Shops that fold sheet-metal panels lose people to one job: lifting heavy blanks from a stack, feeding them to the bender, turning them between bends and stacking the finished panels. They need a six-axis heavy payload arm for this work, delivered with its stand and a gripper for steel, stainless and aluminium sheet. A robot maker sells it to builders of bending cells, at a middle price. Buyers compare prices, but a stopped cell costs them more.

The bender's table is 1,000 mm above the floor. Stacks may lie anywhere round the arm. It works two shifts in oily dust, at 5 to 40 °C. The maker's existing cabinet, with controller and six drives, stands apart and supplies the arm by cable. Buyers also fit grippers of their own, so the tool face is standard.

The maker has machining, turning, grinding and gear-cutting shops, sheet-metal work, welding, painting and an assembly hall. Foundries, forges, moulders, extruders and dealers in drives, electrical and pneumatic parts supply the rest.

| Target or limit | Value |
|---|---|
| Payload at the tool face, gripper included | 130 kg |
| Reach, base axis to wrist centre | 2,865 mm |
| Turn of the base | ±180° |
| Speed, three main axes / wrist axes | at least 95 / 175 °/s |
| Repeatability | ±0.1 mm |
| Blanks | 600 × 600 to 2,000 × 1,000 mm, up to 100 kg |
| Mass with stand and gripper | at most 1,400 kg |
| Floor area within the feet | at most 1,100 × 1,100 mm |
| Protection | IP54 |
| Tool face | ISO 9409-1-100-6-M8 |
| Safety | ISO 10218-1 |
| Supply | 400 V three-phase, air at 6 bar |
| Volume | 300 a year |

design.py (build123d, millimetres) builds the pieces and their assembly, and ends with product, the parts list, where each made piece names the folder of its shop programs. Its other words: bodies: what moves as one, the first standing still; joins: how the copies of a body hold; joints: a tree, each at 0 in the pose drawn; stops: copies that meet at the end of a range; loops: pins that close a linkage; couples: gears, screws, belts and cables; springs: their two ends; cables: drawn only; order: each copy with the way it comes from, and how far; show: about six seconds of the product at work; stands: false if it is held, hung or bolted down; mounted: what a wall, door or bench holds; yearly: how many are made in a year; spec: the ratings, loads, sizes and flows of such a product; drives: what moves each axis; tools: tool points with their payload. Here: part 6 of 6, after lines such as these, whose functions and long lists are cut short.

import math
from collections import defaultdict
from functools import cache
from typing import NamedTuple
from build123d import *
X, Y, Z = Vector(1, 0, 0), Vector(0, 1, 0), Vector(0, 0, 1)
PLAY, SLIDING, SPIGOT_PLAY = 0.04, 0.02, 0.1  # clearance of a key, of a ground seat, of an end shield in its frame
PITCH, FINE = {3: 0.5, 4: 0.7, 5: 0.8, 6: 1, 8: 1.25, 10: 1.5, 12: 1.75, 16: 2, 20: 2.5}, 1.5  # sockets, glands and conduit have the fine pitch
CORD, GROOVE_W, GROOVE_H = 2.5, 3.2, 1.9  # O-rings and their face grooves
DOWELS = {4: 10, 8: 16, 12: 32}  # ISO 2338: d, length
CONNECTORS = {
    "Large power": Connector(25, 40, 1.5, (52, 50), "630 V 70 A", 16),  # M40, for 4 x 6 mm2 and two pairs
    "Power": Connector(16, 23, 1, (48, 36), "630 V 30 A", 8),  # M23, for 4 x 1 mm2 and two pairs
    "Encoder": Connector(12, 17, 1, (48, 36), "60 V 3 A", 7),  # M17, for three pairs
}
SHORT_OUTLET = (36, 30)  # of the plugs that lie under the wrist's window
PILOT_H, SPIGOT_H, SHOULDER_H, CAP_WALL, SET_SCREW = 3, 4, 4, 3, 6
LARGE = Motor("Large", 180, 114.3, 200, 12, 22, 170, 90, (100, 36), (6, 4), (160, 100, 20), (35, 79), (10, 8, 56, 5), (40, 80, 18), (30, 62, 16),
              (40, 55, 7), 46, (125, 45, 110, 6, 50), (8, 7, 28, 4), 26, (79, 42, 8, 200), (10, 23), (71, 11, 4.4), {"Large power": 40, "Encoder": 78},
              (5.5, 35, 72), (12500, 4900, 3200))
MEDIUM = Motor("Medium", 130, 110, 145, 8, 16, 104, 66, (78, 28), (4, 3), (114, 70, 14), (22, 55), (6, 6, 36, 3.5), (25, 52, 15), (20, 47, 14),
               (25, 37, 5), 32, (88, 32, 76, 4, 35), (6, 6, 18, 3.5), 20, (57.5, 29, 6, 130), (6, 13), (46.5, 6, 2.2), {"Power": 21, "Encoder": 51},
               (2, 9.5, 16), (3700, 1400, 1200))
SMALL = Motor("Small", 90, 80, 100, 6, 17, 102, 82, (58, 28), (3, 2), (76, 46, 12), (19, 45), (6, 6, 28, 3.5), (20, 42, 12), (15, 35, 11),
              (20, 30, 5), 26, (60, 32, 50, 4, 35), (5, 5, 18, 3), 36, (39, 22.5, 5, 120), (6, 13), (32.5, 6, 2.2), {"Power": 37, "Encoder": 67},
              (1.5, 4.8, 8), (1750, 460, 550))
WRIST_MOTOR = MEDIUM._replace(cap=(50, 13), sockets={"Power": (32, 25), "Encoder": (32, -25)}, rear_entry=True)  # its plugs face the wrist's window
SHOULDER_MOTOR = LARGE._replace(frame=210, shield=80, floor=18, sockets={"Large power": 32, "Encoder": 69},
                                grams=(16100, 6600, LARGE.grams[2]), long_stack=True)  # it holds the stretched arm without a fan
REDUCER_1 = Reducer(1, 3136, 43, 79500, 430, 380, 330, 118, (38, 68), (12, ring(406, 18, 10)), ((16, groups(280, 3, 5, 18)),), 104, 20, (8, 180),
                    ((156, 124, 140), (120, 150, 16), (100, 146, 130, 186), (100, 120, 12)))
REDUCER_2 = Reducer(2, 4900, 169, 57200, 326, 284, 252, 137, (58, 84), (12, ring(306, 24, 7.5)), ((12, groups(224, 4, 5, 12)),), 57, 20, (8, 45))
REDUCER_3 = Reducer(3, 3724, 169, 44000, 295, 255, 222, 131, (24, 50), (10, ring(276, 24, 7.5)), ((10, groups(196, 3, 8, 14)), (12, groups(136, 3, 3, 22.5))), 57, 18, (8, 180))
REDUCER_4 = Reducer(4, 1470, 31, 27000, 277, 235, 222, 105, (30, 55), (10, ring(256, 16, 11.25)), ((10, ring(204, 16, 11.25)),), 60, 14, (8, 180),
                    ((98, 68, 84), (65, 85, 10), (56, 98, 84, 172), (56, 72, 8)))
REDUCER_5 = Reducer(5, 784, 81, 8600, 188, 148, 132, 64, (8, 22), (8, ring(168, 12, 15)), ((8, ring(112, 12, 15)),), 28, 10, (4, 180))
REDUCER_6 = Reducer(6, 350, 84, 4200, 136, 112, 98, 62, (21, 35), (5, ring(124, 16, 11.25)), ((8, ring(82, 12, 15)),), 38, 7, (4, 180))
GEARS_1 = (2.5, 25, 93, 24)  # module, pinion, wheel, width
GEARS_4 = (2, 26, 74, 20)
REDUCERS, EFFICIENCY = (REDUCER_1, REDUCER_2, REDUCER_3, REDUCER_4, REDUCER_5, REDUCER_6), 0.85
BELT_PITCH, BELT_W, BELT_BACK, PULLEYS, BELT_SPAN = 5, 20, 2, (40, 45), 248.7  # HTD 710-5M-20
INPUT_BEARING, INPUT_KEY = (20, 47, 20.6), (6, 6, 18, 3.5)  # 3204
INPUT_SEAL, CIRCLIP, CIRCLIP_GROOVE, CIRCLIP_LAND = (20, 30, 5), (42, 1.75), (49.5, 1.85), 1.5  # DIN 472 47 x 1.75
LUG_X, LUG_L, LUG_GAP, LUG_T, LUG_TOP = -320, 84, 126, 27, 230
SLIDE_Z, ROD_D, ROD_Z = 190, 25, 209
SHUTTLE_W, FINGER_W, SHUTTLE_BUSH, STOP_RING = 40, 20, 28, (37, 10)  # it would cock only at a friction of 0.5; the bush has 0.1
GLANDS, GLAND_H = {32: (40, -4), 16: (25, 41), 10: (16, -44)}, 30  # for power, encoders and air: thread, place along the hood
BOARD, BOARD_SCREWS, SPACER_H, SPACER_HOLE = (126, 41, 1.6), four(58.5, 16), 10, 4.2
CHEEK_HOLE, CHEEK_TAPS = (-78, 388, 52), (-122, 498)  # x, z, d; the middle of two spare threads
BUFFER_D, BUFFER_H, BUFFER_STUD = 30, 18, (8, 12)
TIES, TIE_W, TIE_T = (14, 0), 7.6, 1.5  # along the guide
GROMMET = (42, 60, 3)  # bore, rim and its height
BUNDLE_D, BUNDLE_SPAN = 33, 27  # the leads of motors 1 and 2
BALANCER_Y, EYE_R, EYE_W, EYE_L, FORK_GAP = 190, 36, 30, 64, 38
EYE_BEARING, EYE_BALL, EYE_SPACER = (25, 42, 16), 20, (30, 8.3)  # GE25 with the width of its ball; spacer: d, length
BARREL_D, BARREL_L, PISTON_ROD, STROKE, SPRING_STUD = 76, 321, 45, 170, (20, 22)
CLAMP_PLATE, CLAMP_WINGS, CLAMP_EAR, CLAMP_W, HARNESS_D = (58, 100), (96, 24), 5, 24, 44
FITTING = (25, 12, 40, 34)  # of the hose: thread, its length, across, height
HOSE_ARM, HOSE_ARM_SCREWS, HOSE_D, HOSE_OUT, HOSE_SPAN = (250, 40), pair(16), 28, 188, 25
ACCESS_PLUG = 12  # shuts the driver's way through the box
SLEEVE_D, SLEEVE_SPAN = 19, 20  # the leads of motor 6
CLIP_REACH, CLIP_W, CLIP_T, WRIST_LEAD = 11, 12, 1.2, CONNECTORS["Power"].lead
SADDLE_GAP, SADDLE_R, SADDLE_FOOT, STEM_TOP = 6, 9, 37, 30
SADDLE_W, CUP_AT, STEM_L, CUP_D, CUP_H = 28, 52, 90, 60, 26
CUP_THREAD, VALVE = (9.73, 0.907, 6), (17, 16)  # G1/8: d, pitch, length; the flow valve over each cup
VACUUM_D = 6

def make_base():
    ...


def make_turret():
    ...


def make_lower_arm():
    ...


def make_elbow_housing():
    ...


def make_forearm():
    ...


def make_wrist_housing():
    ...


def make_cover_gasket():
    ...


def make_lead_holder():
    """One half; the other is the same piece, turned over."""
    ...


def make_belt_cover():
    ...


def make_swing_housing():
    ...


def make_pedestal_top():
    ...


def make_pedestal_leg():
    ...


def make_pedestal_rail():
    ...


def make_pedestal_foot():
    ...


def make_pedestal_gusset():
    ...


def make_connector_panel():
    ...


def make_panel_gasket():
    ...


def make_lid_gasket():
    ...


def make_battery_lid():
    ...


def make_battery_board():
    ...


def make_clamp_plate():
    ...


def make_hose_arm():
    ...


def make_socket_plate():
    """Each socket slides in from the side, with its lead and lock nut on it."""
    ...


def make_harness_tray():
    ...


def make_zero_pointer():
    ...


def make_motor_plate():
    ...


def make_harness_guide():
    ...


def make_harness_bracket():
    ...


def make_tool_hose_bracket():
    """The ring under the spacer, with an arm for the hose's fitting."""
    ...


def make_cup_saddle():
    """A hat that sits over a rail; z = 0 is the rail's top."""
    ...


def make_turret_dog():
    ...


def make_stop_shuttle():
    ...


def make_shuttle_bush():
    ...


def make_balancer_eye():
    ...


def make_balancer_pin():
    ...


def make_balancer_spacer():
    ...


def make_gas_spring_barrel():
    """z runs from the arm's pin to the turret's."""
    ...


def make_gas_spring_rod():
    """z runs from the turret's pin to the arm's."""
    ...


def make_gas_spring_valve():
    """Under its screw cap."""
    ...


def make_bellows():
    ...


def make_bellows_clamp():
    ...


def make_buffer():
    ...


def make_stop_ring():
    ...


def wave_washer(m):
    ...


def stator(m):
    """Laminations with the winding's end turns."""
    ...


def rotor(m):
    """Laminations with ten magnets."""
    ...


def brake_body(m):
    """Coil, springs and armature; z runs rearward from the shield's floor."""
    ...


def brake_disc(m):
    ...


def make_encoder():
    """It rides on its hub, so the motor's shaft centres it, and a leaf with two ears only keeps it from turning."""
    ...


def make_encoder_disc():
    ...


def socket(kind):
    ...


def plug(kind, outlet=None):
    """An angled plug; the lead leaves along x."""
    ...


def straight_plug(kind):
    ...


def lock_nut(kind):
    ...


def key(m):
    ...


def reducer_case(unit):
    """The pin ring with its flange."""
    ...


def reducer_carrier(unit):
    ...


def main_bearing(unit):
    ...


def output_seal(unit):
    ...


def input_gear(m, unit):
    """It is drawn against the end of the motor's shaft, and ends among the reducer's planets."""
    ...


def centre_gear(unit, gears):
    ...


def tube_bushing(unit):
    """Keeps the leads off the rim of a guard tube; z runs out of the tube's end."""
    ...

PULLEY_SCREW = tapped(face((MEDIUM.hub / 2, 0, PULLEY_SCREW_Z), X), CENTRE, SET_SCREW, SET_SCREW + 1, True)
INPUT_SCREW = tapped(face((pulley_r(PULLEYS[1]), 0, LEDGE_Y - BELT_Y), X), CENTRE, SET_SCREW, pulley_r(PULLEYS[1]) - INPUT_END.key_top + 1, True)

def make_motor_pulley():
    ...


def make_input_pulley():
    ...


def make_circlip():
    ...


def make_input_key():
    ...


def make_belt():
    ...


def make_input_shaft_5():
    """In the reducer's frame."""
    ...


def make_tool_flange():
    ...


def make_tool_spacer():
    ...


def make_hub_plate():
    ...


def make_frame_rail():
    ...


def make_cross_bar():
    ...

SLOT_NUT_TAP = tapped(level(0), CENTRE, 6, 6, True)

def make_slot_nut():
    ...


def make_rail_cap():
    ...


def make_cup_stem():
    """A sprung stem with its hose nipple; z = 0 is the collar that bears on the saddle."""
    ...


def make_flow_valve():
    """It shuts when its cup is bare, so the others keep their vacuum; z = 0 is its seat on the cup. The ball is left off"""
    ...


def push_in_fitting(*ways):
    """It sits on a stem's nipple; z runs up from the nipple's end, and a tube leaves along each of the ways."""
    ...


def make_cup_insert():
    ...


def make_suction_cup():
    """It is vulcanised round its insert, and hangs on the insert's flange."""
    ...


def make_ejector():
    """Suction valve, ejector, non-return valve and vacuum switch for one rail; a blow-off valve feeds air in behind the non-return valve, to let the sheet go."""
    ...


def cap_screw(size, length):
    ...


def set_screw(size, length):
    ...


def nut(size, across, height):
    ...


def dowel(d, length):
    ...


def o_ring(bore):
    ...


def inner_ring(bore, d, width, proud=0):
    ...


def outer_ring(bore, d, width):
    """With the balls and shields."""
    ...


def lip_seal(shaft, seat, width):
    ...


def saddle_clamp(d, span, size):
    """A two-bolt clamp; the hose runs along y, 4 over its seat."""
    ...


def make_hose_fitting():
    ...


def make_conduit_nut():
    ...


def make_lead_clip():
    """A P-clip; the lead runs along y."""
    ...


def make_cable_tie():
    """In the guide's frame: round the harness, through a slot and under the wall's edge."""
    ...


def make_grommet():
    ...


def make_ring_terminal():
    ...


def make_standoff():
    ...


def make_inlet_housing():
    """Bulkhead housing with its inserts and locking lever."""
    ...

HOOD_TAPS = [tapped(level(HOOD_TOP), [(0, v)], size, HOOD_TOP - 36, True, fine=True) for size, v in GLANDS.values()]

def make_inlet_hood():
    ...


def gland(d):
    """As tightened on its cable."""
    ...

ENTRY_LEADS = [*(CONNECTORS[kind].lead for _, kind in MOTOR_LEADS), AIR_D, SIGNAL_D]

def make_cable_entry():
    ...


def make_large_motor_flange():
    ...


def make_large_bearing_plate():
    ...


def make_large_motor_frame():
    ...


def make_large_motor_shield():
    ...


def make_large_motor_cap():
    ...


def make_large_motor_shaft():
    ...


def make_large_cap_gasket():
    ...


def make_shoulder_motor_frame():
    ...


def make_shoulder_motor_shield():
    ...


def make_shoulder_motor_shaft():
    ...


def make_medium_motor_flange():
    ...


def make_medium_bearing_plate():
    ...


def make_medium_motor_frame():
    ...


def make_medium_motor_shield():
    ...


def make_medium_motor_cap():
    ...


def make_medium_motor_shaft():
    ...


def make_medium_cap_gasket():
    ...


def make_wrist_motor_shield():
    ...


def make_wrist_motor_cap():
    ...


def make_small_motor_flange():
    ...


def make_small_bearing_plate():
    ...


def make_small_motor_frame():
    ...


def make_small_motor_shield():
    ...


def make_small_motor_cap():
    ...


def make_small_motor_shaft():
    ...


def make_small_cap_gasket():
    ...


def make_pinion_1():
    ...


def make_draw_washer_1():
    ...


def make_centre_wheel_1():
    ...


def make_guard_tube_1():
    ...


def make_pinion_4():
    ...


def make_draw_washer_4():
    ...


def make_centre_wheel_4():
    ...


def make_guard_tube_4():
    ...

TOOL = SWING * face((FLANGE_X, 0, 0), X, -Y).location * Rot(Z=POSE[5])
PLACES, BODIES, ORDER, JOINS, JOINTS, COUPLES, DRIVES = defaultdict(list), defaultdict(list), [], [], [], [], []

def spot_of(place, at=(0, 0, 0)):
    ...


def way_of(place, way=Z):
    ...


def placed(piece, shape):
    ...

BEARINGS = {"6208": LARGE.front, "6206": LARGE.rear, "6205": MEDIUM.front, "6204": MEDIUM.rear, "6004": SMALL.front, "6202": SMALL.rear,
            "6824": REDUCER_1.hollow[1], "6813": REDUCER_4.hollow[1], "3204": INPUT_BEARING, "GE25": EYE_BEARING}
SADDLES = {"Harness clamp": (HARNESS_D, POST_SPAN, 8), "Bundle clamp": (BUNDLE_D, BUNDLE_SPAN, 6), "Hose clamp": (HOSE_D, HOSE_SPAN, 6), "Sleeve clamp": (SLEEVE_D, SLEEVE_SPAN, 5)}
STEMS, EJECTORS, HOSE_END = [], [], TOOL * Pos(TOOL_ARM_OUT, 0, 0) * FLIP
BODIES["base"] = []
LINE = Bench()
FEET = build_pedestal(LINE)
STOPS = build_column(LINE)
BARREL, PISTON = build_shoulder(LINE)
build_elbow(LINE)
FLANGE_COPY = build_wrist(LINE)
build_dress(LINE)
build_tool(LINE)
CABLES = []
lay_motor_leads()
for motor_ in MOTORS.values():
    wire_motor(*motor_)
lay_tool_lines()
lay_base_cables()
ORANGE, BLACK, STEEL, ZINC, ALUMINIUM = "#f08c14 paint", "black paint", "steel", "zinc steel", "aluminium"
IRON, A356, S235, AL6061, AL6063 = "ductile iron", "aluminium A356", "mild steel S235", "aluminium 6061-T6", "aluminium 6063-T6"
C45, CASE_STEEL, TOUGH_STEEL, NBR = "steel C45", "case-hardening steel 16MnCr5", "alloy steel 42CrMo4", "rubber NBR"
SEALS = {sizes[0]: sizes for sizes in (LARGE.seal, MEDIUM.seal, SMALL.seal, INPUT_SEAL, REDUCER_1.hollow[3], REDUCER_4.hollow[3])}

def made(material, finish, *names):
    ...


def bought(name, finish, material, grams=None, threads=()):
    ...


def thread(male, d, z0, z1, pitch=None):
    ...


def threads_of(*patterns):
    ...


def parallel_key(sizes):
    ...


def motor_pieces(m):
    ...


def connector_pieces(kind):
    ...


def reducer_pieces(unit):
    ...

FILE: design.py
def standard_piece(name):
    """Screws, dowels, glands, bearings, O-rings and lip seals, by their names."""
    words = name.split()
    if words[0] in ("Screw", "Painted"):
        return {"bought": f"ISO4762 {words[-1]}", "finish": ORANGE if words[0] == "Painted" else "blackened steel"}
    if words[0] == "Dowel":
        return {"bought": f"ISO2338 {words[1]}x{DOWELS[int(words[1])]}"}
    if words[0] == "Gland":
        size = GLANDS[int(words[1])][0]
        return bought(f"cable gland M{size}x1.5 for {words[1]}", "chrome", "brass", threads=[thread(True, size, 0, -8, FINE)])
    if words[0] == "Bearing":
        kind = {"3204": "double-row ball bearing", "GE25": "heavy-duty spherical plain bearing, hard chrome on PTFE fabric, lip seals on both sides, C 137 kN, TXE-2LS"}.get(words[1], "ball bearing")
        sizes = (*EYE_BEARING[:2], EYE_BALL) if words[1] == "GE25" else BEARINGS[words[1]]
        return bought(f"{kind} {words[1]} " + "x".join(f"{n:g}" for n in sizes), "chrome", "steel")
    if words[0] == "O":
        return {"bought": f"ORING {words[-1]}x{CORD}", "material": NBR}
    return bought("rotary shaft lip seal " + "x".join(map(str, SEALS[int(words[-1])])), "black rubber", "rubber FKM")


GAS_SPRING = f"nitrogen gas spring 34 kN rising to 48 kN, stroke {STROKE}, with filling valve"
ENCODER = "multi-turn absolute encoder 23 bit, 5 V, battery backed, on its own bearings, with a spring plate"
INLET = "modular heavy-duty connector 24B with seal and locking lever: power 500 V, 9 contacts of 70 A for 6 mm2 and 9 of 20 A, signal, air and earth"
PUR = "rubber PUR"
CUP = f"bellows suction cup {CUP_D} with a vulcanised insert G1/8"


def cup_thread(male, z):
    d, pitch, length = CUP_THREAD
    return thread(male, d, z, z + length + (not male), pitch)


PIECES = {
    **made(IRON, ORANGE, "Base", "Turret", "Lower arm", "Elbow housing", "Swing housing"),
    **made(A356, ORANGE, "Forearm", "Wrist housing", "Belt cover"),
    **made(S235, BLACK, "Pedestal top", "Pedestal leg", "Pedestal rail", "Pedestal foot", "Pedestal gusset"),
    **made(S235, BLACK, "Battery lid", "Harness guide", "Clamp plate"),
    **made(S235, "blackened steel", "Tool hose bracket"),
    **made(S235, ORANGE, "Connector panel", "Zero pointer"),
    **made(S235, ZINC, "Hose arm", "Motor plate", "Cup saddle", "Harness bracket", "Socket plate"),
    **made(C45, ORANGE, "Turret dog", "Stop shuttle"),
    **made(C45, STEEL, "Guard tube 1", "Guard tube 4", "Balancer spacer"),
    **made(TOUGH_STEEL, "blackened steel", "Balancer eye", "Balancer pin", "Tool flange", "Draw washer 1", "Draw washer 4"),
    **made(CASE_STEEL, STEEL, "Pinion 1", "Pinion 4", "Centre wheel 1", "Centre wheel 4"),
    **made(AL6061, ALUMINIUM, "Tool spacer", "Hub plate"),
    **made(AL6063, ALUMINIUM, "Frame rail", "Cross bar"),
    **made(NBR, "black rubber", "Panel gasket", "Lid gasket", "Cover gasket", "Lead holder"),
    **made("FR4", "green plastic", "Battery board"),
    **{name: piece for m in (LARGE, MEDIUM, SMALL, WRIST_MOTOR, SHOULDER_MOTOR) for name, piece in motor_pieces(m).items()},
    **made(S235, ZINC, "Harness tray"),
    **{name: piece for unit in REDUCERS for name, piece in reducer_pieces(unit).items()},
    "Encoder": bought(ENCODER, "grey plastic", "PBT-GF30", 50),
    "Encoder disc": bought(ENCODER, "chrome", "steel", 10),
    **{name: piece for kind in CONNECTORS for name, piece in connector_pieces(kind).items() if name in PLACES},
    "Gas spring valve": bought(GAS_SPRING, "chrome", "steel"),
    "Gas spring barrel": bought(GAS_SPRING, BLACK, "steel", 7500, [thread(True, SPRING_STUD[0], EYE_L - SPRING_STUD[1], EYE_L)]),
    "Gas spring rod": bought(GAS_SPRING, "chrome", "steel", 3300, [thread(True, SPRING_STUD[0], EYE_L - SPRING_STUD[1], EYE_L)]),
    "Bellows": bought("vented rod bellows 45/70", "black rubber", NBR),
    "Bellows clamp": bought("hose clip 73", ZINC, "steel"),
    "Buffer": bought("polyurethane buffer 30x18 with M8 stud", "black rubber", PUR, 30, [thread(True, BUFFER_STUD[0], 0, -BUFFER_STUD[1])]),

    "Stop ring": bought(f"polyurethane spring {STOP_RING[0]}x{ROD_D}x{STOP_RING[1]}", "black rubber", PUR),
    "Stop rod": bought(f"ground shaft {ROD_D} g6 x {LUG_GAP + 2 * LUG_T}, quenched and tempered", "chrome", TOUGH_STEEL),
    "Shuttle bush": bought(f"wrapped steel bush lined with PTFE, {ROD_D}x{SHUTTLE_BUSH}x{SHUTTLE_W}", ZINC, "steel"),
    "Circlip": {**bought(f"circlip DIN 472 {INPUT_BEARING[1]}x{CIRCLIP[1]}", "blackened steel", "spring steel"), "flexible": True},
    "Cable entry": bought(f"split cable entry frame 24B with gasket and grommets for {len(ENTRY_LEADS)} leads, IP54", "black plastic", "PA6"),
    "Flange dowel": {"bought": "ISO2338 8x24"},
    "Set screw M6x6": {"bought": "ISO4026 M6x6"},
    "Grease plug": {"bought": "ISO4026 M10x10", "finish": ORANGE},
    "Access plug": {"bought": f"ISO4026 M{ACCESS_PLUG}x{ACCESS_PLUG}", "finish": ORANGE},
    "Nut M6": {"bought": "ISO4032 M6"},
    "Nut M8": {"bought": "ISO4032 M8"},
    "Thin nut M12": {"bought": "ISO4035 M12"},
    "Standoff": bought(f"blind self-clinching standoff M3x{SPACER_H}", ZINC, "steel", threads=[thread(False, 3, SPACER_H, 1.5)]),
    "Motor pulley": bought(f"timing pulley HTD {PULLEYS[0]}-5M-20", ALUMINIUM, "aluminium", threads=threads_of(PULLEY_SCREW)),
    "Input pulley": bought(f"timing pulley HTD {PULLEYS[1]}-5M-20", ALUMINIUM, "aluminium", threads=threads_of(INPUT_SCREW)),
    "Input key": parallel_key(INPUT_KEY),
    "Hose fitting": bought(f"conduit fitting M25x1.5 for hose {HOSE_D}", "black plastic", "PA6", threads=[thread(True, FITTING[0], 0, -FITTING[1], FINE)]),
    "Conduit nut": bought("conduit lock nut M25x1.5", "black plastic", "PA6", threads=[thread(False, FITTING[0], 0, 6, FINE)]),
    "Sleeve clamp": bought(f"two-bolt conduit clamp {SLEEVE_D}", "black plastic", "PA6"),
    "Lead clip": bought(f"P-clip {WRIST_LEAD}", "white plastic", "PA6"),
    "Cable tie": {**bought(f"cable tie {TIE_W} wide", "grey plastic", "PA6"), "flexible": True},
    "Grommet": bought(f"cable grommet {GROMMET[0]} for a hole of {CHEEK_HOLE[2]}", "black rubber", NBR),
    "Ring terminal": bought("ring terminal M6 for 6 mm2, earth", ZINC, "copper"),
    "Push-in tee": bought(f"push-in tee {VACUUM_D} on a stem of 8", "black plastic", "PA6"),
    "Push-in elbow": bought(f"push-in elbow {VACUUM_D} on a stem of 8", "black plastic", "PA6"),
    "Belt": bought("timing belt HTD 710-5M-20", "black rubber", "rubber CR"),
    "Inlet housing": bought(INLET, "grey paint", "aluminium", 450),
    "Inlet hood": bought(INLET, "grey paint", "aluminium", 550, threads_of(*HOOD_TAPS)),
    "Harness clamp": bought(f"two-bolt pipe clamp {HARNESS_D}", ZINC, "steel", 120),
    "Hose clamp": bought(f"two-bolt conduit clamp {HOSE_D}", "black plastic", "PA6"),
    "Bundle clamp": bought(f"two-bolt conduit clamp {BUNDLE_D}", "black plastic", "PA6"),
    "Slot nut": bought("slot nut 8, M6", ZINC, "steel", threads=threads_of(SLOT_NUT_TAP)),
    "Rail cap": bought("profile end cap 40x40", "black plastic", "PA6"),
    "Cup stem": bought("sprung level compensator M12, with an end G1/8", "chrome", "brass", 65, [thread(True, 12, 0, -20), cup_thread(True, STEM_L - VALVE[1])]),
    "Flow valve": bought("vacuum flow valve G1/8 that shuts a bare cup down to 3 l/min", "chrome", "aluminium", threads=[cup_thread(False, -VALVE[1]), cup_thread(True, 0)]),
    "Cup insert": bought(CUP, ALUMINIUM, "aluminium", threads=[cup_thread(False, 0)]),
    "Suction cup": bought(CUP, "#e8481c rubber", "silicone"),
    "Ejector": bought("compact vacuum ejector 70 l/min with suction valve, blow-off valve and vacuum switch, 24 V 4 W", "black plastic", "PA6-GF30", 260),
}
PIECES.update({name: standard_piece(name) for name in PLACES if name not in PIECES})

if __name__ == "__main__":
    assembly = Compound(children=[
        *placed("Pedestal foot", make_pedestal_foot()),  # Pedestal foot
        *placed("Pedestal leg", make_pedestal_leg()),  # Pedestal leg
        *placed("Pedestal rail", make_pedestal_rail()),  # Pedestal rail
        *placed("Pedestal gusset", make_pedestal_gusset()),  # Pedestal gusset
        *placed("Pedestal top", make_pedestal_top()),  # Pedestal top
        *placed("Dowel 12", dowel(12, DOWELS[12])),  # Dowel 12
        *placed("Dowel 8", dowel(8, DOWELS[8])),  # Dowel 8
        *placed("Dowel 4", dowel(4, DOWELS[4])),  # Dowel 4
        *placed("Turret", make_turret()),  # Turret
        *placed("Lip seal 100", lip_seal(*SEALS[100])),  # Lip seal 100
        *placed("Reducer 1 centre gear", centre_gear(REDUCER_1, GEARS_1)),  # Reducer 1 centre gear
        *placed("Centre wheel 1", make_centre_wheel_1()),  # Centre wheel 1
        *placed("Bearing 6824 inner ring", inner_ring(*BEARINGS["6824"])),  # Bearing 6824 inner ring
        *placed("Bearing 6824 outer ring", outer_ring(*BEARINGS["6824"])),  # Bearing 6824 outer ring
        *placed("Reducer 1 case", reducer_case(REDUCER_1)),  # Reducer 1 case
        *placed("Reducer 1 carrier", reducer_carrier(REDUCER_1)),  # Reducer 1 carrier
        *placed("Reducer 1 seal", output_seal(REDUCER_1)),  # Reducer 1 seal
        *placed("Reducer 1 main bearing", main_bearing(REDUCER_1)),  # Reducer 1 main bearing
        *placed("O ring 380", o_ring(380)),  # O ring 380
        *placed("O ring 109", o_ring(109)),  # O ring 109
        *placed("O ring 12", o_ring(12)),  # O ring 12
        *placed("Turret dog", make_turret_dog()),  # Turret dog
        *placed("Guard tube 1", make_guard_tube_1()),  # Guard tube 1
        *placed("Tube bushing 1", tube_bushing(REDUCER_1)),  # Tube bushing 1
        *placed("Base", make_base()),  # Base
        *placed("Harness tray", make_harness_tray()),  # Harness tray
        *placed("Nut M6", nut(6, 10, 5.2)),  # Nut M6
        *placed("Grease plug", set_screw(10, 10)),  # Grease plug
        *placed("Large motor shaft", make_large_motor_shaft()),  # Large motor shaft
        *placed("Large rotor", rotor(LARGE)),  # Large rotor
        *placed("Large bearing plate", make_large_bearing_plate()),  # Large bearing plate
        *placed("Bearing 6208 inner ring", inner_ring(*BEARINGS["6208"])),  # Bearing 6208 inner ring
        *placed("Bearing 6208 outer ring", outer_ring(*BEARINGS["6208"])),  # Bearing 6208 outer ring
        *placed("Bearing 6206 inner ring", inner_ring(*BEARINGS["6206"])),  # Bearing 6206 inner ring
        *placed("Bearing 6206 outer ring", outer_ring(*BEARINGS["6206"])),  # Bearing 6206 outer ring
        *placed("Large brake key", key(LARGE.brake_end)),  # Large brake key
        *placed("Lip seal 40", lip_seal(*SEALS[40])),  # Lip seal 40
        *placed("Large motor flange", make_large_motor_flange()),  # Large motor flange
        *placed("O ring 160", o_ring(160)),  # O ring 160
        *placed("Large motor frame", make_large_motor_frame()),  # Large motor frame
        *placed("Large stator", stator(LARGE)),  # Large stator
        *placed("Large wave washer", wave_washer(LARGE)),  # Large wave washer
        *placed("Large motor shield", make_large_motor_shield()),  # Large motor shield
        *placed("Large brake", brake_body(LARGE)),  # Large brake
        *placed("Large brake disc", brake_disc(LARGE)),  # Large brake disc
        *placed("Encoder", make_encoder()),  # Encoder
        *placed("Encoder disc", make_encoder_disc()),  # Encoder disc
        *placed("Large cap gasket", make_large_cap_gasket()),  # Large cap gasket
        *placed("Large motor cap", make_large_motor_cap()),  # Large motor cap
        *placed("Large key", key(LARGE)),  # Large key
        *placed("Pinion 1", make_pinion_1()),  # Pinion 1
        *placed("Draw washer 1", make_draw_washer_1()),  # Draw washer 1
        *placed("Set screw M6x6", set_screw(SET_SCREW, SET_SCREW)),  # Set screw M6x6
        *placed("O ring 114.3", o_ring(114.3)),  # O ring 114.3
        *placed("Large power socket", socket("Large power")),  # Large power socket
        *placed("Large power plug", plug("Large power")),  # Large power plug
        *placed("Power socket", socket("Power")),  # Power socket
        *placed("Power plug", plug("Power")),  # Power plug
        *placed("Encoder socket", socket("Encoder")),  # Encoder socket
        *placed("Encoder plug", plug("Encoder")),  # Encoder plug
        *placed("Stop ring", make_stop_ring()),  # Stop ring
        *placed("Stop shuttle", make_stop_shuttle()),  # Stop shuttle
        *placed("Shuttle bush", make_shuttle_bush()),  # Shuttle bush
        *placed("Zero pointer", make_zero_pointer()),  # Zero pointer
        *placed("Stop rod", dowel(ROD_D - SLIDING, LUG_GAP + 2 * LUG_T)),  # Stop rod
        *placed("Lower arm", make_lower_arm()),  # Lower arm
        *placed("Reducer 2 case", reducer_case(REDUCER_2)),  # Reducer 2 case
        *placed("Reducer 2 carrier", reducer_carrier(REDUCER_2)),  # Reducer 2 carrier
        *placed("Reducer 2 seal", output_seal(REDUCER_2)),  # Reducer 2 seal
        *placed("Reducer 2 main bearing", main_bearing(REDUCER_2)),  # Reducer 2 main bearing
        *placed("O ring 284", o_ring(284)),  # O ring 284
        *placed("O ring 130", o_ring(130)),  # O ring 130
        *placed("Buffer", make_buffer()),  # Buffer
        *placed("Shoulder motor shaft", make_shoulder_motor_shaft()),  # Shoulder motor shaft
        *placed("Shoulder rotor", rotor(SHOULDER_MOTOR)),  # Shoulder rotor
        *placed("Shoulder motor frame", make_shoulder_motor_frame()),  # Shoulder motor frame
        *placed("Shoulder stator", stator(SHOULDER_MOTOR)),  # Shoulder stator
        *placed("Shoulder motor shield", make_shoulder_motor_shield()),  # Shoulder motor shield
        *placed("Reducer 2 input gear", input_gear(LARGE, REDUCER_2)),  # Reducer 2 input gear
        *placed("Gas spring barrel", make_gas_spring_barrel()),  # Gas spring barrel
        *placed("Gas spring rod", make_gas_spring_rod()),  # Gas spring rod
        *placed("Gas spring valve", make_gas_spring_valve()),  # Gas spring valve
        *placed("Bellows", make_bellows()),  # Bellows
        *placed("Bellows clamp", make_bellows_clamp()),  # Bellows clamp
        *placed("Balancer eye", make_balancer_eye()),  # Balancer eye
        *placed("Bearing GE25 inner ring", inner_ring(*EYE_BEARING, (EYE_BALL - EYE_BEARING[2]) / 2)),  # Bearing GE25 inner ring
        *placed("Bearing GE25 outer ring", outer_ring(*BEARINGS["GE25"])),  # Bearing GE25 outer ring
        *placed("Balancer spacer", make_balancer_spacer()),  # Balancer spacer
        *placed("Balancer pin", make_balancer_pin()),  # Balancer pin
        *placed("Elbow housing", make_elbow_housing()),  # Elbow housing
        *placed("Reducer 3 case", reducer_case(REDUCER_3)),  # Reducer 3 case
        *placed("Reducer 3 carrier", reducer_carrier(REDUCER_3)),  # Reducer 3 carrier
        *placed("Reducer 3 seal", output_seal(REDUCER_3)),  # Reducer 3 seal
        *placed("Reducer 3 main bearing", main_bearing(REDUCER_3)),  # Reducer 3 main bearing
        *placed("O ring 255", o_ring(255)),  # O ring 255
        *placed("Reducer 3 input gear", input_gear(LARGE, REDUCER_3)),  # Reducer 3 input gear
        *placed("Lip seal 56", lip_seal(*SEALS[56])),  # Lip seal 56
        *placed("Reducer 4 centre gear", centre_gear(REDUCER_4, GEARS_4)),  # Reducer 4 centre gear
        *placed("Centre wheel 4", make_centre_wheel_4()),  # Centre wheel 4
        *placed("Bearing 6813 inner ring", inner_ring(*BEARINGS["6813"])),  # Bearing 6813 inner ring
        *placed("Bearing 6813 outer ring", outer_ring(*BEARINGS["6813"])),  # Bearing 6813 outer ring
        *placed("Reducer 4 case", reducer_case(REDUCER_4)),  # Reducer 4 case
        *placed("Reducer 4 carrier", reducer_carrier(REDUCER_4)),  # Reducer 4 carrier
        *placed("Reducer 4 seal", output_seal(REDUCER_4)),  # Reducer 4 seal
        *placed("Reducer 4 main bearing", main_bearing(REDUCER_4)),  # Reducer 4 main bearing
        *placed("O ring 235", o_ring(235)),  # O ring 235
        *placed("O ring 65", o_ring(65)),  # O ring 65
        *placed("Guard tube 4", make_guard_tube_4()),  # Guard tube 4
        *placed("Tube bushing 4", tube_bushing(REDUCER_4)),  # Tube bushing 4
        *placed("Socket plate", make_socket_plate()),  # Socket plate
        *placed("Power lock nut", lock_nut("Power")),  # Power lock nut
        *placed("Encoder lock nut", lock_nut("Encoder")),  # Encoder lock nut
        *placed("Power straight plug", straight_plug("Power")),  # Power straight plug
        *placed("Encoder straight plug", straight_plug("Encoder")),  # Encoder straight plug
        *placed("Medium motor shaft", make_medium_motor_shaft()),  # Medium motor shaft
        *placed("Medium rotor", rotor(MEDIUM)),  # Medium rotor
        *placed("Medium bearing plate", make_medium_bearing_plate()),  # Medium bearing plate
        *placed("Bearing 6205 inner ring", inner_ring(*BEARINGS["6205"])),  # Bearing 6205 inner ring
        *placed("Bearing 6205 outer ring", outer_ring(*BEARINGS["6205"])),  # Bearing 6205 outer ring
        *placed("Bearing 6204 inner ring", inner_ring(*BEARINGS["6204"])),  # Bearing 6204 inner ring
        *placed("Bearing 6204 outer ring", outer_ring(*BEARINGS["6204"])),  # Bearing 6204 outer ring
        *placed("Medium brake key", key(MEDIUM.brake_end)),  # Medium brake key
        *placed("Lip seal 25", lip_seal(*SEALS[25])),  # Lip seal 25
        *placed("Medium motor flange", make_medium_motor_flange()),  # Medium motor flange
        *placed("O ring 114", o_ring(114)),  # O ring 114
        *placed("Medium motor frame", make_medium_motor_frame()),  # Medium motor frame
        *placed("Medium stator", stator(MEDIUM)),  # Medium stator
        *placed("Medium wave washer", wave_washer(MEDIUM)),  # Medium wave washer
        *placed("Medium motor shield", make_medium_motor_shield()),  # Medium motor shield
        *placed("Medium brake", brake_body(MEDIUM)),  # Medium brake
        *placed("Medium brake disc", brake_disc(MEDIUM)),  # Medium brake disc
        *placed("Medium cap gasket", make_medium_cap_gasket()),  # Medium cap gasket
        *placed("Medium motor cap", make_medium_motor_cap()),  # Medium motor cap
        *placed("Medium key", key(MEDIUM)),  # Medium key
        *placed("Pinion 4", make_pinion_4()),  # Pinion 4
        *placed("Draw washer 4", make_draw_washer_4()),  # Draw washer 4
        *placed("O ring 110", o_ring(110)),  # O ring 110
        *placed("Forearm", make_forearm()),  # Forearm
        *placed("Lead holder", make_lead_holder()),  # Lead holder
        *placed("Wrist housing", make_wrist_housing()),  # Wrist housing
        *placed("Bearing 3204 inner ring", inner_ring(*BEARINGS["3204"])),  # Bearing 3204 inner ring
        *placed("Bearing 3204 outer ring", outer_ring(*BEARINGS["3204"])),  # Bearing 3204 outer ring
        *placed("Circlip", make_circlip()),  # Circlip
        *placed("Reducer 5 input shaft", make_input_shaft_5()),  # Reducer 5 input shaft
        *placed("Reducer 5 case", reducer_case(REDUCER_5)),  # Reducer 5 case
        *placed("Reducer 5 carrier", reducer_carrier(REDUCER_5)),  # Reducer 5 carrier
        *placed("Reducer 5 seal", output_seal(REDUCER_5)),  # Reducer 5 seal
        *placed("Reducer 5 main bearing", main_bearing(REDUCER_5)),  # Reducer 5 main bearing
        *placed("O ring 148", o_ring(148)),  # O ring 148
        *placed("Wrist motor shield", make_wrist_motor_shield()),  # Wrist motor shield
        *placed("Wrist motor cap", make_wrist_motor_cap()),  # Wrist motor cap
        *placed("Motor plate", make_motor_plate()),  # Motor plate
        *placed("Motor pulley", make_motor_pulley()),  # Motor pulley
        *placed("Input key", make_input_key()),  # Input key
        *placed("Belt", make_belt()),  # Belt
        *placed("Input pulley", make_input_pulley()),  # Input pulley
        *placed("Cover gasket", make_cover_gasket()),  # Cover gasket
        *placed("Belt cover", make_belt_cover()),  # Belt cover
        *placed("Access plug", set_screw(ACCESS_PLUG, ACCESS_PLUG)),  # Access plug
        *placed("Power short plug", plug("Power", SHORT_OUTLET)),  # Power short plug
        *placed("Encoder short plug", plug("Encoder", SHORT_OUTLET)),  # Encoder short plug
        *placed("Swing housing", make_swing_housing()),  # Swing housing
        *placed("Reducer 6 case", reducer_case(REDUCER_6)),  # Reducer 6 case
        *placed("Reducer 6 carrier", reducer_carrier(REDUCER_6)),  # Reducer 6 carrier
        *placed("Reducer 6 seal", output_seal(REDUCER_6)),  # Reducer 6 seal
        *placed("Reducer 6 main bearing", main_bearing(REDUCER_6)),  # Reducer 6 main bearing
        *placed("O ring 112", o_ring(112)),  # O ring 112
        *placed("Tool flange", make_tool_flange()),  # Tool flange
        *placed("Small motor shaft", make_small_motor_shaft()),  # Small motor shaft
        *placed("Small rotor", rotor(SMALL)),  # Small rotor
        *placed("Small bearing plate", make_small_bearing_plate()),  # Small bearing plate
        *placed("Bearing 6004 inner ring", inner_ring(*BEARINGS["6004"])),  # Bearing 6004 inner ring
        *placed("Bearing 6004 outer ring", outer_ring(*BEARINGS["6004"])),  # Bearing 6004 outer ring
        *placed("Bearing 6202 inner ring", inner_ring(*BEARINGS["6202"])),  # Bearing 6202 inner ring
        *placed("Bearing 6202 outer ring", outer_ring(*BEARINGS["6202"])),  # Bearing 6202 outer ring
        *placed("Small brake key", key(SMALL.brake_end)),  # Small brake key
        *placed("Lip seal 20", lip_seal(*SEALS[20])),  # Lip seal 20
        *placed("Small motor flange", make_small_motor_flange()),  # Small motor flange
        *placed("O ring 76", o_ring(76)),  # O ring 76
        *placed("Small motor frame", make_small_motor_frame()),  # Small motor frame
        *placed("Small stator", stator(SMALL)),  # Small stator
        *placed("Small wave washer", wave_washer(SMALL)),  # Small wave washer
        *placed("Small motor shield", make_small_motor_shield()),  # Small motor shield
        *placed("Small brake", brake_body(SMALL)),  # Small brake
        *placed("Small brake disc", brake_disc(SMALL)),  # Small brake disc
        *placed("Small cap gasket", make_small_cap_gasket()),  # Small cap gasket
        *placed("Small motor cap", make_small_motor_cap()),  # Small motor cap
        *placed("Small key", key(SMALL)),  # Small key
        *placed("Reducer 6 input gear", input_gear(SMALL, REDUCER_6)),  # Reducer 6 input gear
        *placed("O ring 80", o_ring(80)),  # O ring 80
        *placed("Ring terminal", make_ring_terminal()),  # Ring terminal
        *placed("Cable entry", make_cable_entry()),  # Cable entry
        *placed("Panel gasket", make_panel_gasket()),  # Panel gasket
        *placed("Connector panel", make_connector_panel()),  # Connector panel
        *placed("Lid gasket", make_lid_gasket()),  # Lid gasket
        *placed("Inlet housing", make_inlet_housing()),  # Inlet housing
        *placed("Inlet hood", make_inlet_hood()),  # Inlet hood
        *placed("Gland 32", gland(32)),  # Gland 32
        *placed("Gland 16", gland(16)),  # Gland 16
        *placed("Gland 10", gland(10)),  # Gland 10
        *placed("Battery lid", make_battery_lid()),  # Battery lid
        *placed("Standoff", make_standoff()),  # Standoff
        *placed("Battery board", make_battery_board()),  # Battery board
        *placed("Grommet", make_grommet()),  # Grommet
        *placed("Harness guide", make_harness_guide()),  # Harness guide
        *placed("Cable tie", make_cable_tie()),  # Cable tie
        *placed("Clamp plate", make_clamp_plate()),  # Clamp plate
        *placed("Harness clamp", saddle_clamp(*SADDLES["Harness clamp"])),  # Harness clamp
        *placed("Harness bracket", make_harness_bracket()),  # Harness bracket
        *placed("Nut M8", nut(8, 13, 6.8)),  # Nut M8
        *placed("Hose fitting", make_hose_fitting()),  # Hose fitting
        *placed("Hose arm", make_hose_arm()),  # Hose arm
        *placed("Hose clamp", saddle_clamp(*SADDLES["Hose clamp"])),  # Hose clamp
        *placed("Bundle clamp", saddle_clamp(*SADDLES["Bundle clamp"])),  # Bundle clamp
        *placed("Sleeve clamp", saddle_clamp(*SADDLES["Sleeve clamp"])),  # Sleeve clamp
        *placed("Lead clip", make_lead_clip()),  # Lead clip
        *placed("Tool hose bracket", make_tool_hose_bracket()),  # Tool hose bracket
        *placed("Tool spacer", make_tool_spacer()),  # Tool spacer
        *placed("Flange dowel", dowel(8, 24)),  # Flange dowel
        *placed("Conduit nut", make_conduit_nut()),  # Conduit nut
        *placed("Cross bar", make_cross_bar()),  # Cross bar
        *placed("Slot nut", make_slot_nut()),  # Slot nut
        *placed("Frame rail", make_frame_rail()),  # Frame rail
        *placed("Rail cap", make_rail_cap()),  # Rail cap
        *placed("Cup saddle", make_cup_saddle()),  # Cup saddle
        *placed("Cup stem", make_cup_stem()),  # Cup stem
        *placed("Thin nut M12", nut(12, 18, 6)),  # Thin nut M12
        *placed("Push-in tee", push_in_fitting(X, Y)),  # Push-in tee
        *placed("Push-in elbow", push_in_fitting(X)),  # Push-in elbow
        *placed("Flow valve", make_flow_valve()),  # Flow valve
        *placed("Cup insert", make_cup_insert()),  # Cup insert
        *placed("Suction cup", make_suction_cup()),  # Suction cup
        *placed("Hub plate", make_hub_plate()),  # Hub plate
        *placed("Ejector", make_ejector()),  # Ejector
        *placed("Screw M3x6", cap_screw(3, 6)),  # Screw M3x6
        *placed("Screw M3x8", cap_screw(3, 8)),  # Screw M3x8
        *placed("Screw M4x8", cap_screw(4, 8)),  # Screw M4x8
        *placed("Screw M4x10", cap_screw(4, 10)),  # Screw M4x10
        *placed("Screw M4x12", cap_screw(4, 12)),  # Screw M4x12
        *placed("Screw M4x14", cap_screw(4, 14)),  # Screw M4x14
        *placed("Screw M4x25", cap_screw(4, 25)),  # Screw M4x25
        *placed("Screw M4x35", cap_screw(4, 35)),  # Screw M4x35
        *placed("Screw M5x10", cap_screw(5, 10)),  # Screw M5x10
        *placed("Screw M5x12", cap_screw(5, 12)),  # Screw M5x12
        *placed("Painted screw M5x12", cap_screw(5, 12)),  # Painted screw M5x12
        *placed("Painted screw M5x16", cap_screw(5, 16)),  # Painted screw M5x16
        *placed("Screw M5x16", cap_screw(5, 16)),  # Screw M5x16
        *placed("Painted screw M5x25", cap_screw(5, 25)),  # Painted screw M5x25
        *placed("Screw M5x120", cap_screw(5, 120)),  # Screw M5x120
        *placed("Screw M6x12", cap_screw(6, 12)),  # Screw M6x12
        *placed("Painted screw M6x14", cap_screw(6, 14)),  # Painted screw M6x14
        *placed("Screw M6x14", cap_screw(6, 14)),  # Screw M6x14
        *placed("Screw M6x16", cap_screw(6, 16)),  # Screw M6x16
        *placed("Screw M6x20", cap_screw(6, 20)),  # Screw M6x20
        *placed("Screw M6x25", cap_screw(6, 25)),  # Screw M6x25
        *placed("Screw M6x30", cap_screw(6, 30)),  # Screw M6x30
        *placed("Screw M6x50", cap_screw(6, 50)),  # Screw M6x50
        *placed("Screw M6x130", cap_screw(6, 130)),  # Screw M6x130
        *placed("Screw M8x12", cap_screw(8, 12)),  # Screw M8x12
        *placed("Screw M8x16", cap_screw(8, 16)),  # Screw M8x16
        *placed("Screw M8x20", cap_screw(8, 20)),  # Screw M8x20
        *placed("Screw M8x25", cap_screw(8, 25)),  # Screw M8x25
        *placed("Screw M8x30", cap_screw(8, 30)),  # Screw M8x30
        *placed("Painted screw M8x30", cap_screw(8, 30)),  # Painted screw M8x30
        *placed("Painted screw M8x35", cap_screw(8, 35)),  # Painted screw M8x35
        *placed("Screw M8x45", cap_screw(8, 45)),  # Screw M8x45
        *placed("Screw M8x70", cap_screw(8, 70)),  # Screw M8x70
        *placed("Screw M8x200", cap_screw(8, 200)),  # Screw M8x200
        *placed("Screw M10x30", cap_screw(10, 30)),  # Screw M10x30
        *placed("Screw M10x45", cap_screw(10, 45)),  # Screw M10x45
        *placed("Painted screw M10x45", cap_screw(10, 45)),  # Painted screw M10x45
        *placed("Screw M10x50", cap_screw(10, 50)),  # Screw M10x50
        *placed("Screw M10x100", cap_screw(10, 100)),  # Screw M10x100
        *placed("Screw M12x35", cap_screw(12, 35)),  # Screw M12x35
        *placed("Screw M12x40", cap_screw(12, 40)),  # Screw M12x40
        *placed("Painted screw M12x40", cap_screw(12, 40)),  # Painted screw M12x40
        *placed("Painted screw M12x50", cap_screw(12, 50)),  # Painted screw M12x50
        *placed("Screw M12x50", cap_screw(12, 50)),  # Screw M12x50
        *placed("Screw M16x50", cap_screw(16, 50)),  # Screw M16x50
        *placed("Screw M20x60", cap_screw(20, 60)),  # Screw M20x60
    ])

product = {
    "name": "Six-axis bending-cell robot, 130 kg, 2865 mm",
    "yearly": 300,
    "pieces": PIECES,
    "bodies": BODIES,
    "joins": JOINS,
    "joints": JOINTS,
    "couples": COUPLES,
    "loops": [{"between": ["piston", "turret"], "at": spot_of(PISTON), "axis": way_of(PISTON, X)}],
    "stops": STOPS,
    "springs": [{"copy": "Bellows-1", "from": ["barrel", spot_of(BARREL, (0, 0, EYE_L + BARREL_L - 13))], "to": ["piston", spot_of(PISTON, (0, 0, EYE_L + 1))]}],
    # Stretched out with the payload on, the main axes take 0.8 s to full speed: 5800 N m on axis 1, 7500 on axis 2 (after the balancer), 5800 on axis 3.
    # That is 52 N m at most from a large motor, at 3000 rpm only for the last instant of the ramp; nearer in, the controller shortens the ramp.
    # The ranges are the robot's own; the cell's program keeps the suction frame and its hose clear of the wrist.
    "drives": DRIVES,
    "tools": [{"on": FLANGE_COPY, "at": spot_of(TOOL), "payload_kg": 130}],

    # Rails, all from the cabinet through the inlet on the base:
    #   400 V three-phase from six drive channels: 21 A, 52 at peak, to each of motors 1 to 3; 6 A, 18 at peak, to 4 and 5, and 4 A to 6
    #     motors 1 to 3: 6 mm2 from the cabinet to the plug (44 A alone, 25 A as one of six in a bundle), contacts of 70 A, 4 mm2 of class H inside the motor
    #     motors 4 to 6: 1 mm2, contacts of 20 A in the inlet and 30 A in the plugs; the leads of 5 and 6 have a plug break in the elbow
    #   earth from the inlet to its own screw in the base, and by the fourth core of each power lead to the socket's shell; the fuses are the cabinet's
    #   24 V, 6 A from the brake outputs, a pair in each power lead; the stop circuit cuts torque and this rail, so the brakes close
    #   24 V, 10 mA from each channel's thermal input through the protector in its stator, by a second pair in the power lead
    #   5 V, 0.2 A and serial data from each channel's encoder input, by two pairs of the encoder lead
    #   3.6 V, 0.1 mA from the six plugs of the battery board, by the third pair of each encoder lead; it keeps the turns counted
    #   24 V, 0.5 A from the I/O board to the suction valves, blow-off valves and vacuum switches of the ejectors, by the tool lead; air at 6 bar beside it
    "cables": CABLES,
    "order": ORDER,
    "show": [
        {"move": {"axis 2": 38, "axis 3": -8, "axis 5": -20.5, "axis 4": -9}, "seconds": 1.2},
        {"move": {"axis 2": 13, "axis 3": -21, "axis 5": 17.5}, "seconds": 1},
        {"move": {"axis 1": 98, "axis 6": 80}, "seconds": 1.4},
        {"move": {"axis 1": -95, "axis 2": 30, "axis 3": -45, "axis 4": 45, "axis 5": -20}, "seconds": 2},
        {"move": {f"axis {n}": 0 for n in range(1, 7)}, "seconds": 1.4},
    ],
    "stands": False,
    "mounted": FEET,
    "spec": {
        "grams": 1250000,
        "ip": 54,
        "volts": 400,
        "mates": [[FLANGE_COPY, "PCD 100"]],
        "loads": [{"on": FLANGE_COPY, "newtons": 1275, "way": [0, 0, -1], "at": spot_of(TOOL)}],
        "flows": [{"of": "air", "bar": 0.6, "in": spot_of(STEMS[0], (0, 0, STEM_L + 10)), "out": spot_of(STEMS[0], (0, 0, 1 - STEM_TOP)), "bore": 3}],
    },
}
